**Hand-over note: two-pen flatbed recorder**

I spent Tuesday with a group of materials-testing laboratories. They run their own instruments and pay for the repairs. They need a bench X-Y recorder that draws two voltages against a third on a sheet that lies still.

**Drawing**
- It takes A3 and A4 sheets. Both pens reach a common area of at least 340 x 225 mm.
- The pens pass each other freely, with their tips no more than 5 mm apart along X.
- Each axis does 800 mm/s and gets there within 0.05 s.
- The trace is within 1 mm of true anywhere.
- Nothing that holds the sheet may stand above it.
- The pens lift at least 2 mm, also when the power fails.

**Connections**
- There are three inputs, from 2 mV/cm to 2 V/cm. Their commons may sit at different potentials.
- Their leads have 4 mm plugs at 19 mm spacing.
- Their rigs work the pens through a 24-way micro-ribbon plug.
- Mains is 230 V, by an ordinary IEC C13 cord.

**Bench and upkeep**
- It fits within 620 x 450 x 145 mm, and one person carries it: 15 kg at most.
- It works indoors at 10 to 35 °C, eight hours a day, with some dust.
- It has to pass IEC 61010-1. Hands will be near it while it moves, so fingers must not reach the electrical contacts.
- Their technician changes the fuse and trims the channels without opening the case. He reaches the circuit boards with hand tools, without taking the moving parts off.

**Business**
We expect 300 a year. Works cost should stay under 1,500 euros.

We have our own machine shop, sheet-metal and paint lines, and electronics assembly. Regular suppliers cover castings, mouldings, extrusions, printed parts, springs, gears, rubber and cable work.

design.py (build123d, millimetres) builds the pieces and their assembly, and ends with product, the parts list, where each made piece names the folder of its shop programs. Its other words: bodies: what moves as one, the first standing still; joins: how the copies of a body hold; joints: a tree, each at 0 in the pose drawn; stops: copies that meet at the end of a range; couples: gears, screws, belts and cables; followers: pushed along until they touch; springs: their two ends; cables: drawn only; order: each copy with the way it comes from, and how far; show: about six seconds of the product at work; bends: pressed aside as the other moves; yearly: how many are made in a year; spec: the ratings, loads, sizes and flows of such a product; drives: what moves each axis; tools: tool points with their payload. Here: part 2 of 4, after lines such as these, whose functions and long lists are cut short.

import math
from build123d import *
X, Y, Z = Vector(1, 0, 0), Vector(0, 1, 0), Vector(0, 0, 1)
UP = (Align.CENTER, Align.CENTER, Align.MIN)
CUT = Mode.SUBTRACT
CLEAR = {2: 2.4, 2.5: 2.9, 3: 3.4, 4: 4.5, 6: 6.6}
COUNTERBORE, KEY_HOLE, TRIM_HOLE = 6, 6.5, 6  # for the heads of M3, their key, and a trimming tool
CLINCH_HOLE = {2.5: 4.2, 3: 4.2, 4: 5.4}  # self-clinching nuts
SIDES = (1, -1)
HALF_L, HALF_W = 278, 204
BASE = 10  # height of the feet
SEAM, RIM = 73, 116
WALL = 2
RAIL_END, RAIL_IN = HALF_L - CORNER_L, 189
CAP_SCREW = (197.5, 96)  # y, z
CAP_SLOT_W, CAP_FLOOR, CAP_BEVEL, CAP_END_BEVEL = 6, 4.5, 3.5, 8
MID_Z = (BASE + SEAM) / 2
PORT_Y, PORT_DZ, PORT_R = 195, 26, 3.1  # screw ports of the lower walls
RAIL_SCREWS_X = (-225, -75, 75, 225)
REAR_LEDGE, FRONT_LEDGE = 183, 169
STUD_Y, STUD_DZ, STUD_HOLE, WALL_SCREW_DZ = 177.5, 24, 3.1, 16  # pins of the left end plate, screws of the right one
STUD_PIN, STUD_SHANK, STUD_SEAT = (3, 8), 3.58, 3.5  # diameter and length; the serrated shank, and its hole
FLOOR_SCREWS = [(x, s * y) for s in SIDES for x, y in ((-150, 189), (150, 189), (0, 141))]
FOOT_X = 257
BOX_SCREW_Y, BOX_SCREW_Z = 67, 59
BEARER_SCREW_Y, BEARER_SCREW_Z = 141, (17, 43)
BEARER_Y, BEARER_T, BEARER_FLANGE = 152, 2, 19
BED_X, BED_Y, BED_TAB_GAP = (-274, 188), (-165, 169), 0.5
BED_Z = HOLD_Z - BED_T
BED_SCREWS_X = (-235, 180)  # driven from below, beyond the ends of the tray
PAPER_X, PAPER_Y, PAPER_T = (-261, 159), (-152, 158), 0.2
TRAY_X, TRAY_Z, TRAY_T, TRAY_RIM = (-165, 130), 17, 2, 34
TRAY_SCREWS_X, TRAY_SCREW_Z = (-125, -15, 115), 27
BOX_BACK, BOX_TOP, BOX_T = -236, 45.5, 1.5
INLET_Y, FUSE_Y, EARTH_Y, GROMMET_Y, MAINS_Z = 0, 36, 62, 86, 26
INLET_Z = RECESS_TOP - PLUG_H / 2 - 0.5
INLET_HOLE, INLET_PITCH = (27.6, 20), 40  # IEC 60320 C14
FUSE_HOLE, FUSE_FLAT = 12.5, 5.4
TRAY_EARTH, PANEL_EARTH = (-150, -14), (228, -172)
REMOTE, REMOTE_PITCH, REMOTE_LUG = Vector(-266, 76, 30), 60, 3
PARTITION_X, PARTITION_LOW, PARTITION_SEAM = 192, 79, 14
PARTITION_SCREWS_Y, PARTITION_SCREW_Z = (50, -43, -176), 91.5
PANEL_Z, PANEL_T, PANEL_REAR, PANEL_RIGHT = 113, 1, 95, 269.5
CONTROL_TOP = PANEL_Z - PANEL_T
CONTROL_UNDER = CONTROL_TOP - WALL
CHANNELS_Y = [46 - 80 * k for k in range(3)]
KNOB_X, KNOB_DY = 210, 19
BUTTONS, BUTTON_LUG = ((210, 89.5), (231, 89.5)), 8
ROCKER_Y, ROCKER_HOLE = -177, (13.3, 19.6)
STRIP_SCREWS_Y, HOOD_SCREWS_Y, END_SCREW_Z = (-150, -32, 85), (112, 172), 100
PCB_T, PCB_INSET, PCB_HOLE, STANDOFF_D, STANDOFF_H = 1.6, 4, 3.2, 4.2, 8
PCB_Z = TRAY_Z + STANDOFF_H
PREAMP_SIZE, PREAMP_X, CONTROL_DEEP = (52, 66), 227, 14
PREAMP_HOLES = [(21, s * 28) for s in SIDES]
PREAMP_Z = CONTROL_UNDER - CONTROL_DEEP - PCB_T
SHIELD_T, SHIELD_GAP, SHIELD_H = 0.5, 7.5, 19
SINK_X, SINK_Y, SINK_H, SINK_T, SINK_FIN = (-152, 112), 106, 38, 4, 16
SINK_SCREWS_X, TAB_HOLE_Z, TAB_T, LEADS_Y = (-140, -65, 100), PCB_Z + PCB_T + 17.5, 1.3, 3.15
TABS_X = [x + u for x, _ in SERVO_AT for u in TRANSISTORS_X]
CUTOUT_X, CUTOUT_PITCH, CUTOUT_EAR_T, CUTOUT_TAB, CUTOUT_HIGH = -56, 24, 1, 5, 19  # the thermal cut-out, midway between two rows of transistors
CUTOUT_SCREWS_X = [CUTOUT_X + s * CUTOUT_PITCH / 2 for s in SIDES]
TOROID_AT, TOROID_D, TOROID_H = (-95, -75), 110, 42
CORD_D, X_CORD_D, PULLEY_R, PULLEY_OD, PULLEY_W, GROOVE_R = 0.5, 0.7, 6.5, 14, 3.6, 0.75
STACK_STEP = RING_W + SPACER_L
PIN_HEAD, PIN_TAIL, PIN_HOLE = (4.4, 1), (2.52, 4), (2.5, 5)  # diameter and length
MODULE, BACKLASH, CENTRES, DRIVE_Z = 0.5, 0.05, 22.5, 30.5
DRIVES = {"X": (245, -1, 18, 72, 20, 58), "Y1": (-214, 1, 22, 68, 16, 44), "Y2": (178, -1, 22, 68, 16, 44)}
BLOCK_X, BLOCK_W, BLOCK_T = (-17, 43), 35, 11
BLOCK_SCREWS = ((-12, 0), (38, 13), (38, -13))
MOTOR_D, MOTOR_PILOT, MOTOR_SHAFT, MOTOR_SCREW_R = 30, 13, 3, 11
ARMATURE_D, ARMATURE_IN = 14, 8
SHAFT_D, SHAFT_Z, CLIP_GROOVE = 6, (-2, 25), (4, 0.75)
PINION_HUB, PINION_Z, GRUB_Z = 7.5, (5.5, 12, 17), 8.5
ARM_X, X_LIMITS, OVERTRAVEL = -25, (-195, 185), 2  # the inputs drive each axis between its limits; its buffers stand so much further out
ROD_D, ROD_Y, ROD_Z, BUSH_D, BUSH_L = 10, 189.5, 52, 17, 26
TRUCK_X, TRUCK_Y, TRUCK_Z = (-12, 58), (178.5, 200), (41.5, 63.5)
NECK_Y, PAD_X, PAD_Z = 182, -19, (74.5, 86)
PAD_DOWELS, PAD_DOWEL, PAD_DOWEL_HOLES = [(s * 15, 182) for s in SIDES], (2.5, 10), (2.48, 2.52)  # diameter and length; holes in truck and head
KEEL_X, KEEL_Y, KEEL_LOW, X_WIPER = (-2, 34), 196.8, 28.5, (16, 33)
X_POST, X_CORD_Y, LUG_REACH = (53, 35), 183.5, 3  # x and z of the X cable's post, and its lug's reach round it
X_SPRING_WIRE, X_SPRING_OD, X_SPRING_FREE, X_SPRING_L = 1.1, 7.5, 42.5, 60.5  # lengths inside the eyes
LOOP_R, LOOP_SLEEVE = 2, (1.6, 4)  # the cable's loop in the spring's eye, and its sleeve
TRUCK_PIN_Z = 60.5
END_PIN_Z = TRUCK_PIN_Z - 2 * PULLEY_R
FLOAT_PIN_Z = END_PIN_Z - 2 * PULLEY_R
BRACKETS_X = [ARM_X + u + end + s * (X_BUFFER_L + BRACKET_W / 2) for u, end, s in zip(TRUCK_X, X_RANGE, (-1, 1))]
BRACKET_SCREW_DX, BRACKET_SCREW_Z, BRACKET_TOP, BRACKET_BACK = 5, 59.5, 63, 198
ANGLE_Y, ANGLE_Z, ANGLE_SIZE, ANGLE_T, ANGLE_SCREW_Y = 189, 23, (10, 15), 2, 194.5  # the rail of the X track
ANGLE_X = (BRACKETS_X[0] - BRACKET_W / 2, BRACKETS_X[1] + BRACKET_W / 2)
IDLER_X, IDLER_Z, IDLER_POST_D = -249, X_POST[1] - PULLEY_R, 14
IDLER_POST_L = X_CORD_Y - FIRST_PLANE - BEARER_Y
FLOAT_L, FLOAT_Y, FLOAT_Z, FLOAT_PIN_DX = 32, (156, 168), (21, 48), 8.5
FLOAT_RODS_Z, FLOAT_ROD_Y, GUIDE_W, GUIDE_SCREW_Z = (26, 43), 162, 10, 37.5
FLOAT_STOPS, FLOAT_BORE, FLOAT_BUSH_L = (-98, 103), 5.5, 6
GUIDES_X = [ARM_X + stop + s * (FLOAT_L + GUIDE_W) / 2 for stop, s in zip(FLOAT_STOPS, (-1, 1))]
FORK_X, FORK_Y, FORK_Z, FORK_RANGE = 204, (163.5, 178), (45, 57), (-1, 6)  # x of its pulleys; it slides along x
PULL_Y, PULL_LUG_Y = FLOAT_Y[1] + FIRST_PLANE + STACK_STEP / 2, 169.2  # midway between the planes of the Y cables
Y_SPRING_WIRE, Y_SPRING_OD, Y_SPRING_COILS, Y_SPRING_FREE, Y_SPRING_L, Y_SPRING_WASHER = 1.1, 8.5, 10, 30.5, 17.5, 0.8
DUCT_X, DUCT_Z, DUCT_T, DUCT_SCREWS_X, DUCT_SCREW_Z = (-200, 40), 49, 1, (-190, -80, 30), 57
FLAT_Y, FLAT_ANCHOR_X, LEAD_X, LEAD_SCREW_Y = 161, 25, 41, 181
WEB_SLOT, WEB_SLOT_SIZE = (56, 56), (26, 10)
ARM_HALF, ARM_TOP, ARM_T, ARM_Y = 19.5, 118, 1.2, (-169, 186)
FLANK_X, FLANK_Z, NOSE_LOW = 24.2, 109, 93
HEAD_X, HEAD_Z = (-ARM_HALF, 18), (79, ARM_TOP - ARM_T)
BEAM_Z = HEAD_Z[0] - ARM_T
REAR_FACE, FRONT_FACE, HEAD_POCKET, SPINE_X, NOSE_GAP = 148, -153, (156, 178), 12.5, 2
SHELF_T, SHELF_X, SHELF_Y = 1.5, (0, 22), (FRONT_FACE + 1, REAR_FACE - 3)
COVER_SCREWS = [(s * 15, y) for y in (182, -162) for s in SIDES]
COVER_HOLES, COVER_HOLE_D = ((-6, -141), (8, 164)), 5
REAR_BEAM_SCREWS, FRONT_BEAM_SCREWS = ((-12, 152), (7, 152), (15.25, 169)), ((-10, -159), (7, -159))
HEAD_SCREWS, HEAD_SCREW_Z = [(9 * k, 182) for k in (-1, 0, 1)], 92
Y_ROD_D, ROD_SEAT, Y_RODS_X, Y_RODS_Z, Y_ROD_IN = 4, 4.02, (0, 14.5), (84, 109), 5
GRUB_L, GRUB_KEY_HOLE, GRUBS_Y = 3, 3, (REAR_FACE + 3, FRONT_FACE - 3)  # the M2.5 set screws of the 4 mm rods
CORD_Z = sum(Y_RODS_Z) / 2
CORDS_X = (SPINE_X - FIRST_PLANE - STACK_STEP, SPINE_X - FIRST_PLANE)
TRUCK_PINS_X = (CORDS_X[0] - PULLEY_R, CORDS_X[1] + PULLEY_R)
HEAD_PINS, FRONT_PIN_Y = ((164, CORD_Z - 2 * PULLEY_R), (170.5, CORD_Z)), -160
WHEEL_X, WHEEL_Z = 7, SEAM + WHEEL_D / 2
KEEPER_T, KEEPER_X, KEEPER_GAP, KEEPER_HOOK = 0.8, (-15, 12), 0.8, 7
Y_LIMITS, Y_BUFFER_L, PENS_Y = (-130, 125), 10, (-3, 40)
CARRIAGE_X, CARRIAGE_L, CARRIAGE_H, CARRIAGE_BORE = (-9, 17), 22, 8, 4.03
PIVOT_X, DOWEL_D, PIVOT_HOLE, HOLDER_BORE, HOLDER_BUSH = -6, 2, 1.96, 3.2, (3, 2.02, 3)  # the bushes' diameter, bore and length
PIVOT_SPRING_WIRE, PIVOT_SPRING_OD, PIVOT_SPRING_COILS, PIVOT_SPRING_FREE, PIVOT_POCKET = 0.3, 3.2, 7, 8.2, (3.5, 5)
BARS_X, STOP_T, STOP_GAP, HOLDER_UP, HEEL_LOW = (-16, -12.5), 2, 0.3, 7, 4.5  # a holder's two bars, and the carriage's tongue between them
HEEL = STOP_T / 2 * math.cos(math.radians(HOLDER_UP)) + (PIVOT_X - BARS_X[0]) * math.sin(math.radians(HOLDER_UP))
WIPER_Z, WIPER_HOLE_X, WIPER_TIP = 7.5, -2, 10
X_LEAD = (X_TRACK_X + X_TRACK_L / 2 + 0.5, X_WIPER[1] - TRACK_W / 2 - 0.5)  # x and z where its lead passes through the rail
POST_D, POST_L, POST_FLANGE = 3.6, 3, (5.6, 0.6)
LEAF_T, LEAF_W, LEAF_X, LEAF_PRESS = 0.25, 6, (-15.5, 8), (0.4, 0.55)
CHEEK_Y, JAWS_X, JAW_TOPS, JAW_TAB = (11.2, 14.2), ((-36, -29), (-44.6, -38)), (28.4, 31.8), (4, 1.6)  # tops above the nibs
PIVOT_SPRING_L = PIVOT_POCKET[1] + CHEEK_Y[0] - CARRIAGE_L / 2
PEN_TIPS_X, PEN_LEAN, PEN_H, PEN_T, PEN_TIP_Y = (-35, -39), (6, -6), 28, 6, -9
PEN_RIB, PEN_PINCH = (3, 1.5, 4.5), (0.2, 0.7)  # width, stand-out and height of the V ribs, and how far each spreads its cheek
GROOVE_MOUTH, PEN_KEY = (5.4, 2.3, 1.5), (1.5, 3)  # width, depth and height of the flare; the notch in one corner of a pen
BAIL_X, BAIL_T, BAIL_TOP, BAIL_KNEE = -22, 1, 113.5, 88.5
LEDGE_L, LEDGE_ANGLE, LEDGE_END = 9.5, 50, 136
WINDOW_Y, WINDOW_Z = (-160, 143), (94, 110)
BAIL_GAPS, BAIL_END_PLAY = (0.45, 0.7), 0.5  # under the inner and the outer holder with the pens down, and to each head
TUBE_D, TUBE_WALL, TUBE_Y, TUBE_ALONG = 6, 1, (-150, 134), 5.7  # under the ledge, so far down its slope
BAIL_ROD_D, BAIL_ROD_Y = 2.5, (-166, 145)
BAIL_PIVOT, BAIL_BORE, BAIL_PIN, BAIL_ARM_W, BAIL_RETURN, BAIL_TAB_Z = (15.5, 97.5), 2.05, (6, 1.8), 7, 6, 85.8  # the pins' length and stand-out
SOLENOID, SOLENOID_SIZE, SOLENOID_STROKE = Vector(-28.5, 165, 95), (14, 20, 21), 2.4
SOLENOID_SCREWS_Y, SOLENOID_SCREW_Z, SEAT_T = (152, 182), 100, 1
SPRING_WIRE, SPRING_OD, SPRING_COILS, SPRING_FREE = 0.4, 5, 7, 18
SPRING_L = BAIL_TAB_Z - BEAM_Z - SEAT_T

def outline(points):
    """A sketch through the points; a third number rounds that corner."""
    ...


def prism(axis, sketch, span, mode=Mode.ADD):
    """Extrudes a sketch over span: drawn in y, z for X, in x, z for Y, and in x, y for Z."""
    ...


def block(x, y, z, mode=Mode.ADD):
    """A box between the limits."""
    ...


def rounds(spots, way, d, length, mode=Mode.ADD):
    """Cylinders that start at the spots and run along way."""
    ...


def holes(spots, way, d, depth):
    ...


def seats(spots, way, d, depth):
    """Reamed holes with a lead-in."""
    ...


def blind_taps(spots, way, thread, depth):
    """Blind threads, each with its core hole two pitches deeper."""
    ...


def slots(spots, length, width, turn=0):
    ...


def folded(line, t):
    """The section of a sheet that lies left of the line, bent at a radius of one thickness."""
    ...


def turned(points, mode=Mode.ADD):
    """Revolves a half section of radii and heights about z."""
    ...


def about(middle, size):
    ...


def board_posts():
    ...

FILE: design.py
def make_track_rail():
    """An angle from bracket to bracket, which holds the X track parallel to the rod."""
    wide, high = ANGLE_SIZE
    with BuildPart() as rail:
        prism(X, outline([(0, 0), (wide, 0), (wide, ANGLE_T), (ANGLE_T, ANGLE_T), (ANGLE_T, high), (0, high)]), ANGLE_X)
        holes([(x, ANGLE_SCREW_Y - ANGLE_Y, 0) for x in BRACKETS_X], Z, CLEAR[3], ANGLE_T)
        holes([(X_LEAD[0], 0, X_LEAD[1] - ANGLE_Z)], Y, 3, ANGLE_T)
    return rail.part


def make_floating_block():
    """Both Y cables pull on it against each other; it slides on four plain bushes."""
    with BuildPart() as slider:
        block(about(0, FLOAT_L), FLOAT_Y, FLOAT_Z)
        fillet(slider.edges().filter_by(Axis.Y), 2)
        seats([(FLOAT_L / 2, FLOAT_ROD_Y, z) for z in FLOAT_RODS_Z], -X, FLOAT_BORE, FLOAT_L)
        holes([(s * FLOAT_PIN_DX, FLOAT_Y[1], FLOAT_PIN_Z) for s in SIDES], -Y, *PIN_HOLE)
    return slider.part


def make_guide_post():
    with BuildPart() as post:
        block(about(0, GUIDE_W), (BEARER_Y, FLOAT_Y[1]), FLOAT_Z)
        seats([(-GUIDE_W / 2, FLOAT_ROD_Y, z) for z in FLOAT_RODS_Z], X, ROD_SEAT, GUIDE_W)
        holes([(0, FLOAT_Y[1], z) for z in FLOAT_RODS_Z], -Y, 2.5, FLOAT_Y[1] - FLOAT_ROD_Y)
        blind_taps([(0, BEARER_Y, GUIDE_SCREW_Z)], Y, 3, 9)
    return post.part


def make_cable_duct():
    """The shelf on which the flat cable rolls."""
    with BuildPart() as duct:
        prism(X, folded([(BEARER_Y, DUCT_SCREW_Z + 5), (BEARER_Y, DUCT_Z), (FLAT_Y + 6.5, DUCT_Z)], DUCT_T), DUCT_X)
        holes([(x, BEARER_Y, DUCT_SCREW_Z) for x in DUCT_SCREWS_X], Y, CLEAR[2], DUCT_T)
    return duct.part


def make_truck():
    """Runs on the X rod under the rear ledge; its neck rises through the rear slot. The keel carries the wiper, and the lug the cable's post."""
    (left, right), (low, high), r = TRUCK_X, TRUCK_Z, 5.5
    lug_x, lug_low = X_POST[0] - LUG_REACH, X_POST[1] - LUG_REACH
    with BuildPart() as truck:
        prism(Y, outline([(left, low), (KEEL_X[0], low, r), (KEEL_X[0], KEEL_LOW, 2), (KEEL_X[1], KEEL_LOW, 2), (KEEL_X[1], low, r), (lug_x, low, r), (lug_x, lug_low, 2), (right, lug_low, 2),
                          (right, high), (HEAD_X[1], high, r), (HEAD_X[1], PAD_Z[1]), (PAD_X, PAD_Z[1]), (PAD_X, PAD_Z[0]), (left, high + 2, r)]), TRUCK_Y)
        block((PAD_X, right), (NECK_Y, TRUCK_Y[1]), (high, PAD_Z[0]), CUT)
        block((PAD_X, right), (ARM_Y[1], TRUCK_Y[1]), PAD_Z, CUT)
        block((left, lug_x - r - 1), (TRUCK_Y[0], KEEL_Y), (KEEL_LOW, low), CUT)
        block((lug_x - r - 1, right), (NECK_Y, TRUCK_Y[1]), (KEEL_LOW, low), CUT)
        for x, s in zip(TRUCK_X, SIDES):
            seats([(x, ROD_Y, ROD_Z)], X * s, BUSH_D, (right - left) / 2)
        holes([(x, TRUCK_Y[0], TRUCK_PIN_Z) for x in TRUCK_PINS_X], Y, *PIN_HOLE)
        holes([(x, TRUCK_Y[0], z) for x, z in (X_POST, X_WIPER)], Y, 2, TRUCK_Y[1] - TRUCK_Y[0])
        holes([(*p, PAD_Z[1]) for p in PAD_DOWELS], -Z, PAD_DOWEL_HOLES[0], PAD_DOWEL[1] / 2 + 1)
        blind_taps([(*p, PAD_Z[1]) for p in HEAD_SCREWS], -Z, 3, 7)
        blind_taps([(LEAD_X + s * 4, LEAD_SCREW_Y, high) for s in SIDES], -Z, 2, 4.8)
    return truck.part


def make_lead_bracket():
    """Carries the moving end of the flat cable."""
    with BuildPart() as bracket:
        block(about(LEAD_X, 14), (FLAT_Y - 6.5, LEAD_SCREW_Y + 3.5), (0, DUCT_T))
        fillet(bracket.edges().filter_by(Axis.Z), 1.5)
        holes([(LEAD_X + s * 4, LEAD_SCREW_Y, 0) for s in SIDES], Z, CLEAR[2], DUCT_T)
    return bracket.part


# ---------------------------------------------------------------- arm

def beam_notch():
    """Where the floor is cut away for the pulleys, the leads and the truck."""
    left, right, start, step, end = -ARM_HALF - 6, FLANK_X - ARM_T - 0.5, HEAD_POCKET[0] + 1, 172, ARM_Y[1] + 6
    return outline([(left, start), (SPINE_X, start, 2.2), (SPINE_X, step), (right, step, 2.2), (right, end), (left, end)])


def shelf_ends():
    """Where the shelf is cut away for the heads, in y and z."""
    with BuildSketch() as ends:
        for a, b in ((ARM_Y[0] - 1, SHELF_Y[0]), (SHELF_Y[1], ARM_Y[1] + 1)):
            with Locations(((a + b) / 2, CORD_Z)):
                Rectangle(b - a, 2 * SHELF_T)
    return ends.sketch


def make_arm_beam():
    """A shelf between the carriages leaves gaps of under 10 mm to the rods, so that no finger reaches the tracks."""
    inner, (under, over) = FLANK_X - ARM_T, about(CORD_Z, SHELF_T)
    with BuildPart() as beam:
        prism(Y, outline([(-ARM_HALF, BEAM_Z), (FLANK_X, BEAM_Z, 1.6), (FLANK_X, FLANK_Z, 2), (ARM_HALF, HEAD_Z[1]), (ARM_HALF - 1.4, HEAD_Z[1]), (inner, FLANK_Z - 0.35, 1),
                          (inner, over), (SHELF_X[0], over, 0.4), (SHELF_X[0], under, 0.4), (inner, under), (inner, HEAD_Z[0], 0.4), (-ARM_HALF, HEAD_Z[0])]), ARM_Y)
        prism(X, shelf_ends(), SHELF_X, CUT)
        prism(Z, beam_notch(), (BEAM_Z, HEAD_Z[0]), CUT)
        holes([(*p, BEAM_Z) for p in REAR_BEAM_SCREWS + FRONT_BEAM_SCREWS], Z, CLEAR[2.5], ARM_T)
        holes([(x, y, BEAM_Z) for x in Y_RODS_X for y in GRUBS_Y], Z, GRUB_KEY_HOLE, ARM_T)
    return beam.part


def make_arm_cover():
    """Flat on top, and bent down over the front end."""
    front = ARM_Y[0] - NOSE_GAP - ARM_T
    with BuildPart() as cover:
        prism(X, folded([(ARM_Y[1], ARM_TOP), (front, ARM_TOP), (front, NOSE_LOW)], ARM_T), (-ARM_HALF, ARM_HALF))
        prism(Y, outline([(ARM_HALF, ARM_TOP - 2.5 * ARM_T), (ARM_HALF, NOSE_LOW), (FLANK_X, NOSE_LOW, 1), (FLANK_X, FLANK_Z - 1, 2)]), (front, front + ARM_T))
        holes([(*p, ARM_TOP) for p in COVER_SCREWS], -Z, CLEAR[2], ARM_T)
        holes([(*p, ARM_TOP) for p in COVER_HOLES], -Z, COVER_HOLE_D, ARM_T)
    return cover.part


def head_seats(face, way, grub_y, pin_face):
    """Sliding seats for the four guide rods, each with a set screw, and the hole of the bail's pivot pin."""
    seats([(x, face, z) for x in Y_RODS_X for z in Y_RODS_Z], way, ROD_SEAT, Y_ROD_IN + 0.5)
    for outside, z, s in zip(HEAD_Z, Y_RODS_Z, SIDES):
        holes([(x, grub_y, outside) for x in Y_RODS_X], Z * s, 2.5, abs(z - outside))
    holes([(BAIL_PIVOT[0], pin_face, BAIL_PIVOT[1])], Y, DOWEL_D, BAIL_PIN[0] - BAIL_PIN[1] + 0.5)


def make_rear_head():
    """Two dowels in the truck's pad set it, and with it the arm, square to the X rod."""
    with BuildPart() as head:
        block(HEAD_X, (REAR_FACE, ARM_Y[1]), HEAD_Z)
        block((HEAD_X[0], SPINE_X), HEAD_POCKET, HEAD_Z, CUT)
        block(HEAD_X, (HEAD_POCKET[1], ARM_Y[1]), (HEAD_Z[0], PAD_Z[1]), CUT)
        prism(Y, slots([(sum(CORDS_X) / 2, CORD_Z)], 21, 8, 90), (REAR_FACE, HEAD_POCKET[0]), CUT)
        head_seats(REAR_FACE, Y, GRUBS_Y[0], REAR_FACE)
        holes([(*p, PAD_Z[1]) for p in PAD_DOWELS], Z, PAD_DOWEL_HOLES[1], PAD_DOWEL[1] / 2 + 1)
        holes([(SPINE_X, *p) for p in HEAD_PINS], X, PIN_HOLE[0], HEAD_X[1] - SPINE_X)
        holes([(*p, HEAD_Z[1]) for p in HEAD_SCREWS], -Z, CLEAR[3], HEAD_Z[1] - PAD_Z[1])
        holes([(*p, HEAD_Z[1]) for p in HEAD_SCREWS], -Z, COUNTERBORE, HEAD_Z[1] - HEAD_SCREW_Z)
        blind_taps([(*p, HEAD_Z[1]) for p in COVER_SCREWS if p[1] > 0], -Z, 2, 4.6)
        blind_taps([(*p, HEAD_Z[0]) for p in REAR_BEAM_SCREWS], Z, 2.5, 4.6)
        blind_taps([(HEAD_X[0], y, SOLENOID_SCREW_Z) for y in SOLENOID_SCREWS_Y], X, 2.5, 5)
    return head.part


def make_front_head():
    with BuildPart() as head:
        block(HEAD_X, (ARM_Y[0], FRONT_FACE), HEAD_Z)
        block((HEAD_X[0], SPINE_X), (ARM_Y[0], FRONT_FACE), about(CORD_Z, PULLEY_OD + 2), CUT)
        head_seats(FRONT_FACE, -Y, GRUBS_Y[1], ARM_Y[0])
        holes([(SPINE_X, FRONT_PIN_Y, CORD_Z)], X, PIN_HOLE[0], HEAD_X[1] - SPINE_X)
        holes([(WHEEL_X, ARM_Y[0], WHEEL_Z)], Y, *PIN_HOLE)
        blind_taps([(*p, HEAD_Z[1]) for p in COVER_SCREWS if p[1] < 0], -Z, 2, 4.6)
        blind_taps([(*p, HEAD_Z[0]) for p in FRONT_BEAM_SCREWS], Z, 2.5, 5)
    return head.part


def make_keeper():
    """Hooks under the front ledge, so that the wheel can't lift off; it runs 1.6 mm clear of the bed and of the ledge."""
    web, low = (BED_Y[0] - FRONT_LEDGE - KEEPER_T) / 2, SEAM - WALL - KEEPER_GAP
    with BuildPart() as keeper:
        prism(X, folded([(FRONT_FACE + 0.5, BEAM_Z), (web, BEAM_Z), (web, low), (web - KEEPER_HOOK, low)], KEEPER_T), KEEPER_X)
        holes([(*p, BEAM_Z) for p in FRONT_BEAM_SCREWS], -Z, CLEAR[2.5], KEEPER_T)
        holes([(Y_RODS_X[0], GRUBS_Y[1], BEAM_Z)], -Z, GRUB_KEY_HOLE, KEEPER_T)
    return keeper.part


def make_pen_carriage():
    """The origin is on its left rod; the upper one is turned over. Its tongue stops the holder both ways."""
    half, fork = CARRIAGE_H / 2, CARRIAGE_BORE
    with BuildPart() as carriage:
        block(CARRIAGE_X, about(0, CARRIAGE_L), (-half, half))
        block((BARS_X[0], CARRIAGE_X[0]), about(0, CARRIAGE_L), about(0, STOP_T))
        block((SPINE_X, CARRIAGE_X[1]), about(0, 14), (half, WIPER_Z + 3))
        prism(Y, slots([(Y_RODS_X[1] + 5, 0)], 10 + fork, fork), about(0, CARRIAGE_L), CUT)
        seats([(0, -CARRIAGE_L / 2, 0)], Y, fork, CARRIAGE_L)
        holes([(PIVOT_X, -CARRIAGE_L / 2, 0)], Y, PIVOT_HOLE, CARRIAGE_L)
        holes([(PIVOT_X, CARRIAGE_L / 2, 0)], -Y, *PIVOT_POCKET)
        with Locations(Plane((PIVOT_X, CARRIAGE_L / 2 - PIVOT_POCKET[1], 0), z_dir=-Y)):
            Cone(PIVOT_POCKET[0] / 2, 0, 0.3 * PIVOT_POCKET[0], align=UP, mode=CUT)
        holes([(x, 0, half) for x in CORDS_X], -Z, 2, CARRIAGE_H)
        holes([(CARRIAGE_X[1], WIPER_HOLE_X, WIPER_Z)], -X, 2, CARRIAGE_X[1] - SPINE_X)
    return carriage.part


def make_pivot_spring():
    """Presses a holder's thrust bush against its carriage with 1.2 N, three times the inertia of holder and pen."""
    # Its coils are drawn as their envelope
    return make_tube(PIVOT_SPRING_OD, PIVOT_SPRING_OD - 2 * PIVOT_SPRING_WIRE, PIVOT_SPRING_L)


def pen_place(k):
    return Location((PEN_TIPS_X[k], 0, SEAM + PAPER_T), (0, PEN_LEAN[k], 0))


def ribs(half, wide, out):
    """The section through both V ribs of a pen."""
    side = [(wide / 2, half), (0, half + out), (-wide / 2, half)]
    return outline(side + [(-a, -b) for a, b in side])


def holder(k, cheek):
    """Two cheeks that pinch the pen in V grooves with 5 N, and pivot on bushes, which are bonded in line on a mandrel. The leaf spring presses
    the upper bar, which is also the down stop, and the lower bar is the up stop. A pen is pushed home between the thumb and the two tabs."""
    z, (inner, outer), jaw = Y_RODS_Z[k], CHEEK_Y, WINDOW_Z[0] + BAIL_GAPS[k]
    root, mouth = inner - PEN_PINCH[k], JAW_TOPS[k]
    for s in SIDES:
        span = sorted((s * inner, s * outer))
        prism(Y, outline(cheek), span)
        rounds([(PIVOT_X, span[0], z)], Y, 5.2, outer - inner)
        block(JAWS_X[k], (s * inner, s * (outer + JAW_TAB[0])), (jaw, jaw + JAW_TAB[1]))
    block(BARS_X, (-inner, inner), (z + STOP_T / 2 + STOP_GAP, z + CARRIAGE_H / 2 + LEAF_PRESS[k]))
    block(BARS_X, (-inner, inner), (z - HEEL_LOW, z - HEEL))
    holes([(PIVOT_X, -outer, z)], Y, HOLDER_BORE, 2 * outer)
    groove, flare = ribs(root, *PEN_RIB[:2]), ribs(root, *GROOVE_MOUTH[:2])
    loft([pen_place(k) * Pos(0, 0, high) * section for high, section in ((PEN_H - PEN_RIB[2], groove), (mouth - GROOVE_MOUTH[2], groove), (mouth, flare), (mouth + 2, flare))], ruled=True, mode=CUT)
    with Locations(pen_place(k) * Pos(PEN_T / 2 - PEN_KEY[0] + 0.2, inner - PEN_KEY[1] + 0.3, PEN_H - 6)):  # the lug that keeps a pen from going in the wrong way round
        Box(PEN_KEY[0], PEN_KEY[1], 4, align=Align.MIN)


def make_inner_holder():
    """The sill of the bail's window lifts it."""
    z, sill, top, left = Y_RODS_Z[0], WINDOW_Z[0] + BAIL_GAPS[0], 101.5, BARS_X[0] - 0.5
    with BuildPart() as part:
        holder(0, [(PIVOT_X, z - 2.2), (BARS_X[1], z - HEEL_LOW), (left, z - HEEL_LOW), (left, z + 1), (-18.5, sill, 0.5), (JAWS_X[0][0], sill), (-35.3, top, 1), (-16, top, 4), (PIVOT_X + 2, z + 1)])
        block((BAIL_X - 2, BAIL_X + 2.5), (-CHEEK_Y[0], CHEEK_Y[0]), (sill, sill + 2.5))
    return part.part


def make_outer_holder():
    """Bridges the inner pen, and the top bar of the bail lifts it by a finger."""
    z, jaw, finger, left = Y_RODS_Z[1], WINDOW_Z[0] + BAIL_GAPS[1], BAIL_TOP + BAIL_GAPS[1], BARS_X[0] - 0.5
    back, under, hump, post = z - 1.3, z - HEEL_LOW, z + 4.4, BAIL_X - BAIL_ROD_D - 1
    with BuildPart() as part:
        holder(1, [(PIVOT_X, z + 2.2), (BARS_X[1], hump), (left, hump), (left, back), (-34, back, 3), (-45.5, under - 1, 2), (JAWS_X[1][0], jaw), (JAWS_X[1][1], jaw),
                   (JAWS_X[1][1], under - 2), (-35, under), (BARS_X[1], under), (PIVOT_X, z - 2.2)])
        block((post - 4.5, post + 1.5), (-CHEEK_Y[0], CHEEK_Y[0]), (under, back))
        prism(Y, outline([(post - 2.5, back), (post, back), (post, finger), (BAIL_X + 0.5, finger), (BAIL_X + 0.5, finger + 1.6), (post - 2.5, finger + 1.6, 1)]), about(0, 18))
    return part.part


def make_leaf_spring():
    with BuildPart() as leaf:
        block(LEAF_X, about(0, LEAF_W), (0, LEAF_T))
        fillet(leaf.edges().filter_by(Axis.Z), 1)
        holes([(CORDS_X[0], 0, 0)], Z, 2.2, LEAF_T)
    return leaf.part


def make_lift_bail():
    """A frame along the arm's flank that lifts both pens wherever they stand. Its arms pivot on the front faces of both heads, and their returns stiffen the uprights."""
    t, plate, lean = BAIL_T, (BAIL_X, BAIL_X + BAIL_T), math.radians(LEDGE_ANGLE)
    rear, front, arm = REAR_FACE - BAIL_END_PLAY, ARM_Y[0] - BAIL_END_PLAY - t, about(BAIL_PIVOT[1], BAIL_ARM_W)
    tab, low, high, tip = about(SOLENOID.Y, 12), BAIL_TAB_Z + 2 * t, arm[0] - 2, BAIL_PIVOT[0] + 3
    with BuildPart() as bail:
        prism(Y, folded([(BAIL_X, BAIL_TOP), (BAIL_X, BAIL_KNEE), (BAIL_X - LEDGE_L * math.sin(lean), BAIL_KNEE - LEDGE_L * math.cos(lean))], t), (front + 2 * t, LEDGE_END))
        block(plate, (LEDGE_END, rear - 2 * t), (BAIL_KNEE + 1.5, BAIL_TOP))
        block(plate, (LEDGE_END + 1.5, tab[1]), (low, high))
        prism(Z, folded([(tip, rear), (BAIL_X, rear), (BAIL_X, front), (tip, front)], t), (arm[0], BAIL_TOP))
        block((BAIL_X + BAIL_RETURN, tip), (front, rear), (arm[1], BAIL_TOP), CUT)
        prism(Y, folded([(BAIL_X - 11, BAIL_TAB_Z), (plate[1], BAIL_TAB_Z), (plate[1], high)], t), tab)
        block(plate, WINDOW_Y, WINDOW_Z, CUT)
        holes([(BAIL_PIVOT[0], front, BAIL_PIVOT[1])], Y, BAIL_BORE, rear - front)
        prism(Z, slots([(SOLENOID.X + 0.3, SOLENOID.Y)], 3.8, 3), (BAIL_TAB_Z, BAIL_TAB_Z + t), CUT)
    return bail.part


def make_bail_rod():
    """Stitch welded along the bail's top bar, which then bears a finger's 20 N sideways."""
    with BuildPart() as rod:
        Cylinder(BAIL_ROD_D / 2, BAIL_ROD_Y[1] - BAIL_ROD_Y[0], align=UP)
    return rod.part


def make_torque_tube():
    """Stitch welded under the bail's ledge, it carries the lift from the solenoid to the front of the arm."""
    return make_tube(TUBE_D, TUBE_D - 2 * TUBE_WALL, TUBE_Y[1] - TUBE_Y[0])


def make_spring_seat():
    """Closes the rear head's flank, and carries the bail's return spring on its foot."""
    plate = (HEAD_X[0] - SEAT_T, HEAD_X[0])
    with BuildPart() as seat:
        prism(Y, folded([(SOLENOID.X - 4.5, BEAM_Z), (plate[1], BEAM_Z), (plate[1], CORD_Z)], SEAT_T), about(SOLENOID.Y, 14))
        block(plate, (REAR_FACE + 0.5, ARM_Y[1]), (BEAM_Z + 3 * SEAT_T, HEAD_Z[1]))
        holes([(plate[0], y, SOLENOID_SCREW_Z) for y in SOLENOID_SCREWS_Y], X, CLEAR[2.5], SEAT_T)
        holes([(SOLENOID.X, SOLENOID.Y, BEAM_Z)], Z, 2, SEAT_T)
    return seat.part


def make_return_spring():
    """Lifts the bail with 2.8 N against 2 N of weights, leaf springs and friction."""
    # Its coils are drawn as their envelope
    return make_tube(SPRING_OD, SPRING_OD - 2 * SPRING_WIRE, SPRING_L)


# ---------------------------------------------------------------- bought parts

HEADS = {"ISO7045": {2: (4, 1.6), 2.5: (5, 2.1), 3: (5.6, 2.4), 4: (8, 3.1)}, "ISO7380": {2.5: (4.7, 1.4), 3: (5.7, 1.65), 4: (7.6, 2.2)}, "ISO4762": {3: (5.5, 3), 4: (7, 4)}}
HEXAGON_HEADS, CLINCH_BODY = {4: (7, 2.8), 6: (10, 4)}, {2.5: (6.3, 1.5), 3: (6.3, 1.5), 4: (7.9, 2)}


def hexagon(flats):
    with BuildSketch() as shape:
        RegularPolygon(flats / 2, 6, major_radius=False)
    return shape.sketch


def make_screw(standard, d, length):
    with BuildPart() as screw:
        rounds([(0, 0, 0)], -Z, d, length)
        if standard in HEADS:
            r, high = HEADS[standard][d][0] / 2, HEADS[standard][d][1]
            rim = {"ISO7045": 0.45, "ISO7380": 0.2, "ISO4762": 0.9}[standard]
            turned([(0, 0), (r, 0), (r, rim * high), (r * (0.9 if standard == "ISO4762" else 0.55), high), (0, high)])
            if standard == "ISO7045":
                for size in ((r, 0.2 * d), (0.2 * d, r)):
                    block(about(0, size[0]), about(0, size[1]), (high / 2, high), CUT)
            else:
                prism(Z, hexagon(d * (0.8 if standard == "ISO4762" else 0.5)), (high / 3, high), CUT)
        elif standard == "ISO4017":
            flats, high = HEXAGON_HEADS[d]
            prism(Z, hexagon(flats), (0, high))
    return screw.part


def make_nut(d, flats, high):
    with BuildPart() as nut:
        prism(Z, hexagon(flats), (0, high))
        Hole(d / 2)
    return nut.part


def make_lock_nut():
    with BuildPart() as nut:
        prism(Z, hexagon(10), (0, 5.2))
        turned([(0, 5.2), (4.7, 5.2), (4, 7), (0, 7)])
        Hole(3)
    return nut.part


def make_clinch_nut(d):
    with BuildPart() as nut:
        rounds([(0, 0, 0)], Z, *CLINCH_BODY[d])
        rounds([(0, 0, 0)], -Z, CLINCH_HOLE[d], 0.9)
        Hole(d / 2)
    return nut.part


def make_tube(outer, bore, length):
    with BuildPart() as tube:
        Cylinder(outer / 2, length, align=UP)
        Hole(bore / 2)
    return tube.part


def make_rod(d, length):
    with BuildPart() as rod:
        Cylinder(d / 2, length, align=UP)
        chamfer(rod.edges().filter_by(GeomType.CIRCLE), d / 12)
    return rod.part


def make_stud():
    """A pilot pin, whose serrated shank is pressed flush into the sheet."""
    # The serrations and the thin head that sinks in are left out
    with BuildPart() as stud:
        add(make_rod(*STUD_PIN))
        rounds([(0, 0, 0)], Z, STUD_SHANK, WALL)
    return stud.part


def make_circlip():
    with BuildPart() as clip:
        add(make_tube(9, CLIP_GROOVE[0], 0.7))
        block((0, 5), about(0, 3.4), (0, 0.7), CUT)
    return clip.part


def make_motor(length):
    with BuildPart() as motor:
        rounds([(0, 0, 0)], -Z, MOTOR_D, length)
        chamfer(motor.edges().filter_by(GeomType.CIRCLE), 0.6)
        rounds([(0, 0, 0)], Z, MOTOR_PILOT - 0.04, 2)
        for s in SIDES:
            block(about(s * 9, 0.6), about(0, 2.8), (-length - 4, -length))
        holes([(0, 0, 2)], -Z, MOTOR_SHAFT + 0.04, length)
        holes([(0, 0, -ARMATURE_IN + 0.05)], -Z, ARMATURE_D + 0.6, length - 2 * ARMATURE_IN + 0.1)
        holes([(0, s * MOTOR_SCREW_R, 0) for s in SIDES], -Z, 3, 6.5)
    return motor.part


def make_rotor(length):
    """The motor's armature and shaft, with a flat for the pinion's set screw."""
    with BuildPart() as rotor:
        rounds([(0, 0, PINION_Z[2])], -Z, MOTOR_SHAFT - 0.01, PINION_Z[2] + length - 3)
        rounds([(0, 0, -ARMATURE_IN)], -Z, ARMATURE_D, length - 2 * ARMATURE_IN)
        block((1.1, 2), (-2, 2), (4, PINION_Z[2]), CUT)
    return rotor.part


def make_strip(length, width, high):
    with BuildPart() as strip:
        Box(length, width, high, align=UP)
    return strip.part


def make_wiper():
    """The insulating plate that carries the contact."""
    with BuildPart() as wiper:
        Box(14, 5.5, 1.5, align=UP)
        holes([(WIPER_HOLE_X, 0, 0)], Z, 2.2, 1.5)
    return wiper.part


def make_wiper_contact():
    """A spring strip that the track presses back by 0.6 to 0.8, with 0.1 N; it bridges the resistor and the collector."""
    with BuildPart() as contact:
        prism(Y, folded([(0.3, 1.5), (2, 1.5), (WIPER_TIP - 0.7, 4.9), (WIPER_TIP + 0.7, 4.9)], 0.1), about(0, 4))
    return contact.part


def make_cable_post():
    """The crimped eyes of a cable go over its barrel before it is screwed on; the flange keeps them there."""
    (flange, t), barrel = POST_FLANGE, POST_D / 2
    with BuildPart() as post:
        turned([(1.1, 0), (barrel, 0), (barrel, POST_L - t), (flange / 2, POST_L - t), (flange / 2, POST_L), (1.1, POST_L)])
    return post.part


def make_x_spring():
    """Holds 42 N in the X cable's long strand, so that the short one keeps 15 N at the drive's peak. The origin is inside one eye, where it bears."""
    wire, mean = X_SPRING_WIRE, (X_SPRING_OD - X_SPRING_WIRE) / 2
    eye = mean - wire / 2
    with BuildPart() as spring:
        with Locations((0, 0, eye + mean)):  # its coils are drawn as their envelope
            add(make_tube(X_SPRING_OD, 2 * eye, X_SPRING_L - 2 * (eye + mean)))
        for z, s in ((eye, 1), (X_SPRING_L - eye, -1)):
            block(about(0, 2 * mean), about(0, 0.8 * wire), (z + s * mean, z + s * (mean + wire)))
            with Locations(Location((0, 0, z), (90, 0, 0))):
                Torus(mean, wire / 2)
    return spring.part


def make_cable_loop():
    """The end of the X cable, threaded through the spring's eye and swaged. The origin is inside the loop, where it bears."""
    with BuildPart() as loop:
        with Locations(Location((0, 0, LOOP_R - X_CORD_D / 2), (0, 90, 0))):
            Torus(LOOP_R, X_CORD_D / 2)
        rounds([(0, 0, 2 * LOOP_R - X_CORD_D / 2)], Z, *LOOP_SLEEVE)
    return loop.part


def make_cable_clip():
    with BuildPart() as clip:
        Box(10, 13, 3, align=UP)
        block((-5, 5), about(0, 11.4), (0.9, 2.1), CUT)
    return clip.part


def make_saddle():
    with BuildPart() as saddle:
        block(about(0, 10), (0, 6), about(0, 12))
        block(about(0, 10), (2, 5), about(0, 7), CUT)
    return saddle.part


def make_pen(k):
    """A flat cartridge with its fibre tip 9 mm in front of the origin; a notch in one corner takes the holder's lug."""
    half = CHEEK_Y[0]
    with BuildPart() as pen:
        for z, y, size in ((5, PEN_TIP_Y + 0.5, (3.2, 5)), (16, 0, (PEN_T, 2 * half)), (PEN_H, 0, (PEN_T, 2 * half))):
            with BuildSketch(Plane.XY.offset(z)):
                with Locations((0, y)):
                    RectangleRounded(*size, 1)
        loft(ruled=True)
        low, root = PEN_H - PEN_RIB[2], half - PEN_PINCH[k] + 0.05  # the ribs are drawn less the amount by which they spring the cheeks apart
        loft([Pos(0, 0, z) * ribs(root, PEN_RIB[0], out) for z, out in ((low, PEN_RIB[1] / 2), (low + 1, PEN_RIB[1]), (PEN_H, PEN_RIB[1]))], ruled=True)
        block((PEN_T / 2 - PEN_KEY[0], PEN_T), (half - PEN_KEY[1], half + 1), (0, PEN_H), CUT)
        with Locations((0, PEN_TIP_Y, 0.02)):
            Cone(0.2, 1.3, 5, align=UP)
    return pen.part

def make_solenoid():
    wide, long, high = SOLENOID_SIZE
    with BuildPart() as coil:
        Box(wide, long, high, align=UP)
        fillet(coil.edges().filter_by(Axis.Z).group_by(Axis.X)[0], 2)
        block((wide / 2, wide / 2 + 1), (REAR_FACE + 0.5 - SOLENOID.Y, ARM_Y[1] - SOLENOID.Y), (0, 10))
        holes([(wide / 2, y - SOLENOID.Y, SOLENOID_SCREW_Z - SOLENOID.Z) for y in SOLENOID_SCREWS_Y], X, CLEAR[2.5], 1)
        holes([(0, 0, 0)], Z, 5.06, 12 + SOLENOID_STROKE)
    return coil.part


def make_plunger():
    """Its shoulder pushes the bail's tab, and its nose guides the return spring."""
    shoulder = BAIL_TAB_Z + BAIL_T - SOLENOID.Z
    with BuildPart() as plunger:
        turned([(0, shoulder - 4), (1, shoulder - 4), (1, shoulder), (2.2, shoulder), (2.5, shoulder + 1), (2.5, 12), (0, 12)])
    return plunger.part


def make_control(body):
    """A rotary switch or a potentiometer with an M6 x 0.5 bush; z = 0 is the underside of the control chassis."""
    with BuildPart() as control:
        rounds([(0, 0, 0)], -Z, body, CONTROL_DEEP)
        rounds([(0, 0, 0)], Z, 6, 6)
        holes([(0, 0, 6)], -Z, 4.04, 16)
    return control.part


def make_spindle():
    with BuildPart() as spindle:
        rounds([(0, 0, -10)], Z, 4, 21.5)
        block((-2, 2), (1, 2), (7, 11.5), CUT)
    return spindle.part


def make_knob(skirt, grip, high):
    """A fluted knob that is pushed onto a 4 mm spindle with a flat; its skirt covers the panel nut."""
    with BuildPart() as knob:
        turned([(5, 0), (skirt / 2, 0), (skirt / 2, 3), (grip / 2 + 0.4, 4), (grip / 2, high - 0.5), (grip / 2 - 0.5, high), (grip / 2 - 1.2, high),
                (grip / 2 - 1.2, high - 1.5), (0, high - 1.5), (0, 8), (1.97, 8), (1.97, 3), (4.5, 3), (5, 2.5)])
        with Locations((0, 0, 4.5)), PolarLocations(grip / 2 + 0.6, 12):
            Cylinder(0.8, high, align=UP, mode=CUT)
        block((-1.8, 1.8), (1, 2.1), (3.6, 8))
    return knob.part


def make_terminal():
    """An insulated binding post for a 4 mm plug, with an M4 stud."""
    with BuildPart() as post:
        turned([(0, -13), (2, -13), (2, -5.8), (3, -5.8), (3, 0), (6, 0), (6, 2.5), (5, 2.7), (5, 3.3), (5.8, 3.5), (5.4, 10.5), (4.6, 11.5), (2, 11.5), (2, 0), (0, 0)])
        with Locations((0, 0, 4.5)), PolarLocations(6.1, 10):
            Cylinder(0.9, 8, align=UP, mode=CUT)
    return post.part


def make_button():
    with BuildPart() as button:
        block((-5, 5), (-3.5, 3.5), (-9, 0))
        block((5, BUTTON_LUG + 2.5), (-3, 3), (-1.2, 0))
        turned([(0, 0), (1.9, 0), (1.9, 11, 0.6), (0, 11)])
        holes([(BUTTON_LUG, 0, 0)], -Z, 2.2, 1.2)
    return button.part


def make_rocker():
    """Snaps into the terminal strip by two barbs."""
    with BuildPart() as rocker:
        Box(15, 21, 2, align=UP)
        chamfer(rocker.edges().group_by(Axis.Z)[-1], 0.6)
        with BuildSketch():
            RectangleRounded(ROCKER_HOLE[0] - 0.1, ROCKER_HOLE[1] - 0.1, 1.1)
        extrude(amount=-11)
        for s in SIDES:
            prism(X, outline([(s * 9.7, -3), (s * 10.2, -3), (s * 9.7, -7)]), (-2.5, 2.5))
            block((-2.4, 2.4), about(s * 3.5, 0.8), (-17, -11))
        prism(X, outline([(-8.3, 2), (8.3, 2), (8.3, 2.2), (0, 2.8), (-8.3, 4.5)]), (-5, 5))
    return rocker.part


def make_inlet():
    """IEC 60320 C14; z = 0 is the back of its flange."""
    with BuildPart() as inlet:
        prism(Z, outline([(-25, -4, 2), (-15, -11.2, 2), (15, -11.2, 2), (25, -4, 2), (25, 4, 2), (15, 11.2, 2), (-15, 11.2, 2), (-25, 4, 2)]), (0, 3))
        block(about(0, INLET_HOLE[0] - 0.4), about(0, INLET_HOLE[1] - 0.4), (-16, 0))
        prism(Z, outline([(-12.2, -8.2), (12.2, -8.2), (12.2, 3), (7, 8.2), (-7, 8.2), (-12.2, 3)]), (-14, 3), CUT)
        for x, y in ((-7, -2), (0, 2), (7, -2)):
            block(about(x, 2), about(y, 4), (-23, 0))
        holes([(s * INLET_PITCH / 2, 0, 0) for s in SIDES], Z, CLEAR[3], 3)
    return inlet.part


def make_fuse_holder():
    with BuildPart() as fuse:
        turned([(0, -26), (1.2, -26), (1.2, -22), (5, -22), (5, -9), (6, -9), (6, 0), (7.5, 0), (7.5, 2), (5.5, 2), (5.5, 7), (0, 7)])
        block((-4, 4), (-0.5, 0.5), (6, 7), CUT)
        block((-6, 6), (FUSE_FLAT - 0.2, 6), (-9, 0), CUT)
    return fuse.part


def make_remote_socket():
    """A 24-way micro-ribbon socket, hung by two lugs; its mouth faces -x."""
    with BuildPart() as socket:
        block((-3.5, 3.5), about(0, REMOTE_PITCH + 7), (-REMOTE_LUG, 0))
        block((-3.5, 8), about(0, REMOTE_PITCH - 9), (-15, 0))
        prism(X, outline([(-24, -2, 2), (-22, -13, 2), (22, -13, 2), (24, -2, 2)]), (-9.5, -3.5))
        prism(X, outline([(-22.5, -4, 1), (-21, -11, 1), (21, -11, 1), (22.5, -4, 1)]), (-9.5, -3.5), CUT)
        holes([(0, s * REMOTE_PITCH / 2, 0) for s in SIDES], -Z, CLEAR[3], REMOTE_LUG)
    return socket.part


def make_transistor():
    """TO-220; the origin is on its back, at the level of the board."""
    with BuildPart() as transistor:
        block((-5, 5), (-4.5, 0), (4.6, 13.8))
        block((-5, 5), (-TAB_T, 0), (13.8, 20.3))
        with Locations((0, -LEADS_Y, 0)), GridLocations(2.54, 0, 3, 1):
            Box(1.3, 0.5, 4.6, align=UP)
        holes([(0, 0, TAB_HOLE_Z - PCB_Z - PCB_T)], -Y, 3.7, TAB_T)
    return transistor.part


def make_thermal_cutout():
    """Once open, it stays open until its button is pressed; z = 0 is its face on the heat sink."""
    with BuildPart() as cutout:
        block(about(0, CUTOUT_PITCH + 7), about(0, 8), (0, CUTOUT_EAR_T))
        rounds([(0, 0, 0)], Z, 16, 11)
        rounds([(0, 0, 11)], Z, 4, 3)
        for s in SIDES:
            block(about(s * CUTOUT_TAB, 0.8), about(0, 6.3), (11, CUTOUT_HIGH))
        holes([(s * CUTOUT_PITCH / 2, 0, 0) for s in SIDES], Z, CLEAR[3], CUTOUT_EAR_T)
    return cutout.part


def make_transformer():
    with BuildPart() as toroid:
        turned([(19, 0, 5), (TOROID_D / 2, 0, 9), (TOROID_D / 2, TOROID_H, 9), (19, TOROID_H, 5)])
    return toroid.part


def make_dished_washer():
    with BuildPart() as dish:
        turned([(3.3, -5), (11, -5), (19, 0), (42, 0), (42, 1.5), (18.6, 1.5), (10.6, -3.5), (3.3, -3.5)])
    return dish.part


def make_grommet():
    with BuildPart() as grommet:
        turned([(2, -1.5), (5, -1.5), (5, 0), (3.5, 0), (3.5, BOX_T), (5, BOX_T), (5, BOX_T + 1.5), (2, BOX_T + 1.5)])
    return grommet.part


def make_oval_grommet():
    (long, wide), web = WEB_SLOT_SIZE, (BEARER_Y - BEARER_T, BEARER_Y)
    with BuildPart() as grommet:
        prism(Y, slots([(0, 0)], long + 3, wide + 3), (web[0] - 1.2, web[1] + 1.2))
        block(about(0, 2 * long), web, about(0, 2 * wide), CUT)
        prism(Y, slots([(0, 0)], long, wide), web)
        prism(Y, slots([(0, 0)], long - 2, wide - 2), about(BEARER_Y, 10), CUT)
    return grommet.part


def make_foot():
    with BuildPart() as foot:
        turned([(2.2, 0), (10, 0), (8.5, -BASE, 1), (4.5, -BASE), (4.5, -3), (2.2, -3)])
    return foot.part


# ---------------------------------------------------------------- where the copies stand

def at(point, way=Z, x=None):
    """A place with its z along way."""
    return Location(Plane(point, x_dir=x, z_dir=way))


def on_arm(x, y, z):
    return Vector(ARM_X + x, y, z)


HOME, ARM, HALF_TURN = Location(), Pos(ARM_X, 0, 0), Rot(0, 0, 180)
DRIVE = {name: at((x, BEARER_Y, DRIVE_Z), Y, X * side) for name, (x, side, *_) in DRIVES.items()}
MOTOR = {name: place * Pos(CENTRES, 0, 0) for name, place in DRIVE.items()}
PINION = {name: place * Rot(0, 0, 180 / DRIVES[name][2]) for name, place in MOTOR.items()}
CARRIAGES = [Pos(ARM_X, PENS_Y[0], Y_RODS_Z[0]), Pos(ARM_X, PENS_Y[1], Y_RODS_Z[1]) * Rot(180, 0, 0)]
WIPERS = [c * at((CARRIAGE_X[1], 0, WIPER_Z), X, Y) for c in CARRIAGES] + [at(on_arm(X_WIPER[0] - WIPER_HOLE_X, KEEL_Y, X_WIPER[1]), -Y, X)]
CABLE_POSTS = [CARRIAGES[0] * Pos(CORDS_X[0], 0, CARRIAGE_H / 2 + LEAF_T), CARRIAGES[1] * Pos(CORDS_X[1], 0, CARRIAGE_H / 2), at(on_arm(X_POST[0], NECK_Y, X_POST[1]), Y)]
X_SPRING_AT = on_arm(X_POST[0] + POST_D / 2, X_CORD_Y, X_POST[1])
X_LOOP_AT = X_SPRING_AT - X * X_SPRING_L
Y_SPRING_AT = Vector(ANGLE_X[1], PULL_Y, END_PIN_Z)
PIVOT_SPRINGS = [c * at((PIVOT_X, CARRIAGE_L / 2 - PIVOT_POCKET[1], 0), Y) for c in CARRIAGES]
HOLDER_BUSHES = [c * at((PIVOT_X, s * y, 0), Y * s) for c in CARRIAGES for s, y in zip(SIDES, (CHEEK_Y[0], CARRIAGE_L / 2))]
POSTS = [Pos(0, 0, MID_Z) * turn * Pos(RAIL_END, HALF_W, 0) for turn in (HOME, Rot(0, 180, 0), HALF_TURN, Rot(180, 0, 0))]
CONTROLS = {kind: [Pos(KNOB_X, y + s * KNOB_DY, CONTROL_UNDER) for y in CHANNELS_Y] for kind, s in (("Range", -1), ("Zero", 1))}
KNOB_RISE = PANEL_Z + 0.5 - CONTROL_UNDER
PREAMP_POSTS = [(PREAMP_X + a, y + b) for y in CHANNELS_Y for a, b in PREAMP_HOLES]
SHIELD_Z = PREAMP_Z - SHIELD_GAP - SHIELD_T
BOX_FACE = BOX_BACK - BOX_T
SLOPE = -Z.rotate(Axis.Y, LEDGE_ANGLE)
UNDER_LEDGE = SLOPE.rotate(Axis.Y, -90)
TUBE_AT = on_arm(BAIL_X, TUBE_Y[0], BAIL_KNEE) + SLOPE * TUBE_ALONG + UNDER_LEDGE * (BAIL_T + TUBE_D / 2)

# The inlet's earth lies first on the box's stud, under a nut of its own; a second lug there leads on to the tray and the control chassis.
EARTH_STUDS = [at((BOX_FACE, EARTH_Y, MAINS_Z), X), at((*TRAY_EARTH, TRAY_Z)), at((*PANEL_EARTH, CONTROL_TOP), -Z)]
LUGS = [EARTH_STUDS[k] * Pos(0, 0, z) for k, z in ((0, BOX_T), (1, TRAY_T), (2, WALL), (0, BOX_T + 4.5))]

# Shoulder pins: the body that carries each, its place on the carrier's face, the way it points, and its number of bearings.
STACKS = {
    "left truck": ("arm", on_arm(TRUCK_PINS_X[0], TRUCK_Y[0], TRUCK_PIN_Z), -Y, 2),
    "right truck": ("arm", on_arm(TRUCK_PINS_X[1], TRUCK_Y[0], TRUCK_PIN_Z), -Y, 2),
    "lower head": ("arm", on_arm(SPINE_X, *HEAD_PINS[0]), -X, 2),
    "upper head": ("arm", on_arm(SPINE_X, *HEAD_PINS[1]), -X, 2),
    "front": ("arm", on_arm(SPINE_X, FRONT_PIN_Y, CORD_Z), -X, 2),
    "left end": ("frame", Vector(BRACKETS_X[0], TRUCK_Y[0], END_PIN_Z), -Y, 2),
    "right end": ("tension fork", Vector(FORK_X, FLOAT_Y[1], END_PIN_Z), Y, 2),
    "left block": ("floating block", Vector(ARM_X - FLOAT_PIN_DX, FLOAT_Y[1], FLOAT_PIN_Z), Y, 2),
    "right block": ("floating block", Vector(ARM_X + FLOAT_PIN_DX, FLOAT_Y[1], FLOAT_PIN_Z), Y, 2),
    "X idler": ("frame", Vector(IDLER_X, BEARER_Y + IDLER_POST_L, IDLER_Z), Y, 1),
    "wheel": ("arm", on_arm(WHEEL_X, ARM_Y[0], WHEEL_Z), -Y, 1),
}
SEATS = [(name, k) for name, stack in STACKS.items() for k in range(stack[3])]
SEAT = [at(*STACKS[name][1:3]) * Pos(0, 0, k * STACK_STEP) for name, k in SEATS]

# Screws: standard, thread, length, and the places of their heads. Those of the arm, the truck, the fork and the drives go in with threadlocker.
SCREWS = {
    "Rail screw": ("ISO4762", 3, 6, [turn * at((x, PORT_Y, SEAM - WALL), -Z) for turn in (HOME, HALF_TURN) for x in RAIL_SCREWS_X]),
    "Cap screw": ("ISO4762", 3, 12, [turn * at((s * (RAIL_END + CAP_FLOOR), *CAP_SCREW), X * s) for turn in (HOME, HALF_TURN) for s in SIDES]),
    "Post screw": ("ISO4762", 3, 12, [post * at((4, PORT_Y - HALF_W, s * PORT_DZ), X) for post in POSTS for s in SIDES]),
    "End screw": ("ISO7380", 4, 6, [at((s * HALF_L, k * BEARER_SCREW_Y, z), X * s) for s in (-1, 1) for k in SIDES for z in BEARER_SCREW_Z]),
    "Wall screw": ("ISO7380", 3, 6, [at((HALF_L, s * STUD_Y, MID_Z + k * WALL_SCREW_DZ), X) for s in SIDES for k in SIDES]),
    "Box screw": ("ISO7380", 2.5, 5, [at((-HALF_L, s * BOX_SCREW_Y, BOX_SCREW_Z), -X) for s in SIDES]),
    "Housing screw": ("ISO7380", 3, 6, [at((HALF_L, y, END_SCREW_Z), X) for y in STRIP_SCREWS_Y + HOOD_SCREWS_Y]),
    "Partition screw": ("ISO7380", 2.5, 5, [at((PARTITION_X, y, PARTITION_SCREW_Z), -X) for y in PARTITION_SCREWS_Y]),
    "Floor screw": ("ISO7045", 3, 5, [at((*p, BASE), -Z) for p in FLOOR_SCREWS]),
    "Foot screw": ("ISO7045", 4, 8, [at((a * FOOT_X, b * BEARER_SCREW_Y, BASE - 3), -Z) for a in SIDES for b in SIDES]),
    "Tray screw": ("ISO7380", 4, 6, [at((x, s * BEARER_Y, TRAY_SCREW_Z), Y * s) for s in SIDES for x in TRAY_SCREWS_X]),
    "Bed screw": ("ISO7045", 2.5, 5, [at((x, s * BEARER_SCREW_Y, BED_Z - BEARER_T - 0.5), -Z) for x in BED_SCREWS_X for s in SIDES]),
    "Board screw": ("ISO7045", 3, 6, [at((*p, PCB_Z + PCB_T)) for p in board_posts()]),
    "Sink screw": ("ISO7045", 3, 6, [at((x, SINK_Y + SINK_FIN - 2, TRAY_Z), -Z) for x in SINK_SCREWS_X]),
    "Transistor screw": ("ISO7045", 3, 6, [at((x, SINK_Y - TAB_T, TAB_HOLE_Z), -Y) for x in TABS_X]),
    "Cut-out screw": ("ISO7045", 3, 5, [at((x, SINK_Y - CUTOUT_EAR_T, TAB_HOLE_Z), -Y) for x in CUTOUT_SCREWS_X]),
    "Transformer bolt": ("ISO4017", 6, 50, [at((*TOROID_AT, TRAY_Z), -Z)]),
    "Inlet screw": ("ISO7045", 3, 6, [at((BOX_FACE - 3, INLET_Y + s * INLET_PITCH / 2, INLET_Z), -X) for s in SIDES]),
    "Socket screw": ("ISO7045", 3, 20, [at(REMOTE + (0, s * REMOTE_PITCH / 2, -REMOTE_LUG), -Z) for s in SIDES]),
    "Shield screw": ("ISO7045", 3, 16, [at((*p, SHIELD_Z), -Z) for p in PREAMP_POSTS]),
    "Button screw": ("ISO7045", 2, 3, [at((x + BUTTON_LUG, y, CONTROL_UNDER - 1.2), -Z) for x, y in BUTTONS]),
    "Block screw": ("ISO4762", 3, 10, [place * at((*p, -BEARER_T), -Z) for place in DRIVE.values() for p in BLOCK_SCREWS]),
    "Motor screw": ("ISO7045", 3, 16, [place * Pos(0, s * MOTOR_SCREW_R, BLOCK_T) for place in MOTOR.values() for s in SIDES]),
    "Pinion screw": ("ISO4026", 2, 3, [place * at((1.1 + 3, 0, GRUB_Z), X) for place in PINION.values()]),
    "Bracket screw": ("ISO4762", 3, 10, [at((x + s * BRACKET_SCREW_DX, BEARER_Y - BEARER_T - 0.5, BRACKET_SCREW_Z), -Y) for x in BRACKETS_X for s in SIDES]),
    "Rod screw": ("ISO4026", 4, 6, [at((x, ROD_Y, BRACKET_TOP)) for x in BRACKETS_X]),
    "Rod set screw": ("ISO4026", 2.5, GRUB_L, [at(on_arm(x, y, z + s * (Y_ROD_D / 2 + GRUB_L)), Z * s) for z, s in zip(Y_RODS_Z, (-1, 1)) for y in GRUBS_Y for x in Y_RODS_X]
                      + [at((x, FLOAT_ROD_Y + Y_ROD_D / 2 + GRUB_L, z), Y) for x in GUIDES_X for z in FLOAT_RODS_Z]),
    "Angle screw": ("ISO7045", 3, 8, [at((x, ANGLE_SCREW_Y, ANGLE_Z), -Z) for x in BRACKETS_X]),
    "Fork screw": ("ISO4762", 3, 50, [at(Y_SPRING_AT + X * (Y_SPRING_L + Y_SPRING_WASHER), X)]),
    "Guide screw": ("ISO4762", 3, 10, [at((x, BEARER_Y - BEARER_T, GUIDE_SCREW_Z), -Y) for x in GUIDES_X]),
    "Tension screw": ("ISO4017", 4, 10, [at((IDLER_X, BEARER_Y - BEARER_T - 0.8, IDLER_Z), -Y)]),
    "Duct screw": ("ISO7045", 2, 3, [at((x, BEARER_Y + DUCT_T, DUCT_SCREW_Z), Y) for x in DUCT_SCREWS_X]),
    "Clip screw": ("ISO7045", 2, 5, [at(on_arm(LEAD_X + s * 4, LEAD_SCREW_Y, TRUCK_Z[1] + DUCT_T)) for s in SIDES]),
    "Head screw": ("ISO4762", 3, 12, [at(on_arm(*p, HEAD_SCREW_Z)) for p in HEAD_SCREWS]),
    "Beam screw": ("ISO7380", 2.5, 5, [at(on_arm(*p, BEAM_Z), -Z) for p in REAR_BEAM_SCREWS]),
    "Keeper screw": ("ISO7380", 2.5, 6, [at(on_arm(*p, BEAM_Z - KEEPER_T), -Z) for p in FRONT_BEAM_SCREWS]),
    "Cover screw": ("ISO7045", 2, 5, [at(on_arm(*p, ARM_TOP)) for p in COVER_SCREWS]),
    "Solenoid screw": ("ISO7380", 2.5, 6, [at(on_arm(HEAD_X[0] - SEAT_T - 1, y, SOLENOID_SCREW_Z), -X) for y in SOLENOID_SCREWS_Y]),
    "Spring peg": ("ISO7045", 2, 3, [at(on_arm(SOLENOID.X, SOLENOID.Y, BEAM_Z + SEAT_T))]),
    "Cable screw": ("ISO7045", 2, 8, [place * Pos(0, 0, POST_L) for place in CABLE_POSTS[:2]]),
    "Lug screw": ("ISO7045", 2, 6, [CABLE_POSTS[2] * Pos(0, 0, POST_L)]),
    "Wiper screw": ("ISO7045", 2, 6, [place * Pos(WIPER_HOLE_X, 0, 1.5) for place in WIPERS[:2]]),
    "Keel screw": ("ISO7045", 2, 4, [WIPERS[2] * Pos(WIPER_HOLE_X, 0, 1.5)]),
    "Leaf screw": ("ISO7045", 2, 6, [at(on_arm(CORDS_X[0], PENS_Y[1], Y_RODS_Z[1] + CARRIAGE_H / 2 + LEAF_T))]),
}
# Clinch nuts: the screws that they take, which of them, how far behind the head they sit, and the pieces that carry them.
BEARERS = ["Rear bearer-1", "Front bearer-1"]
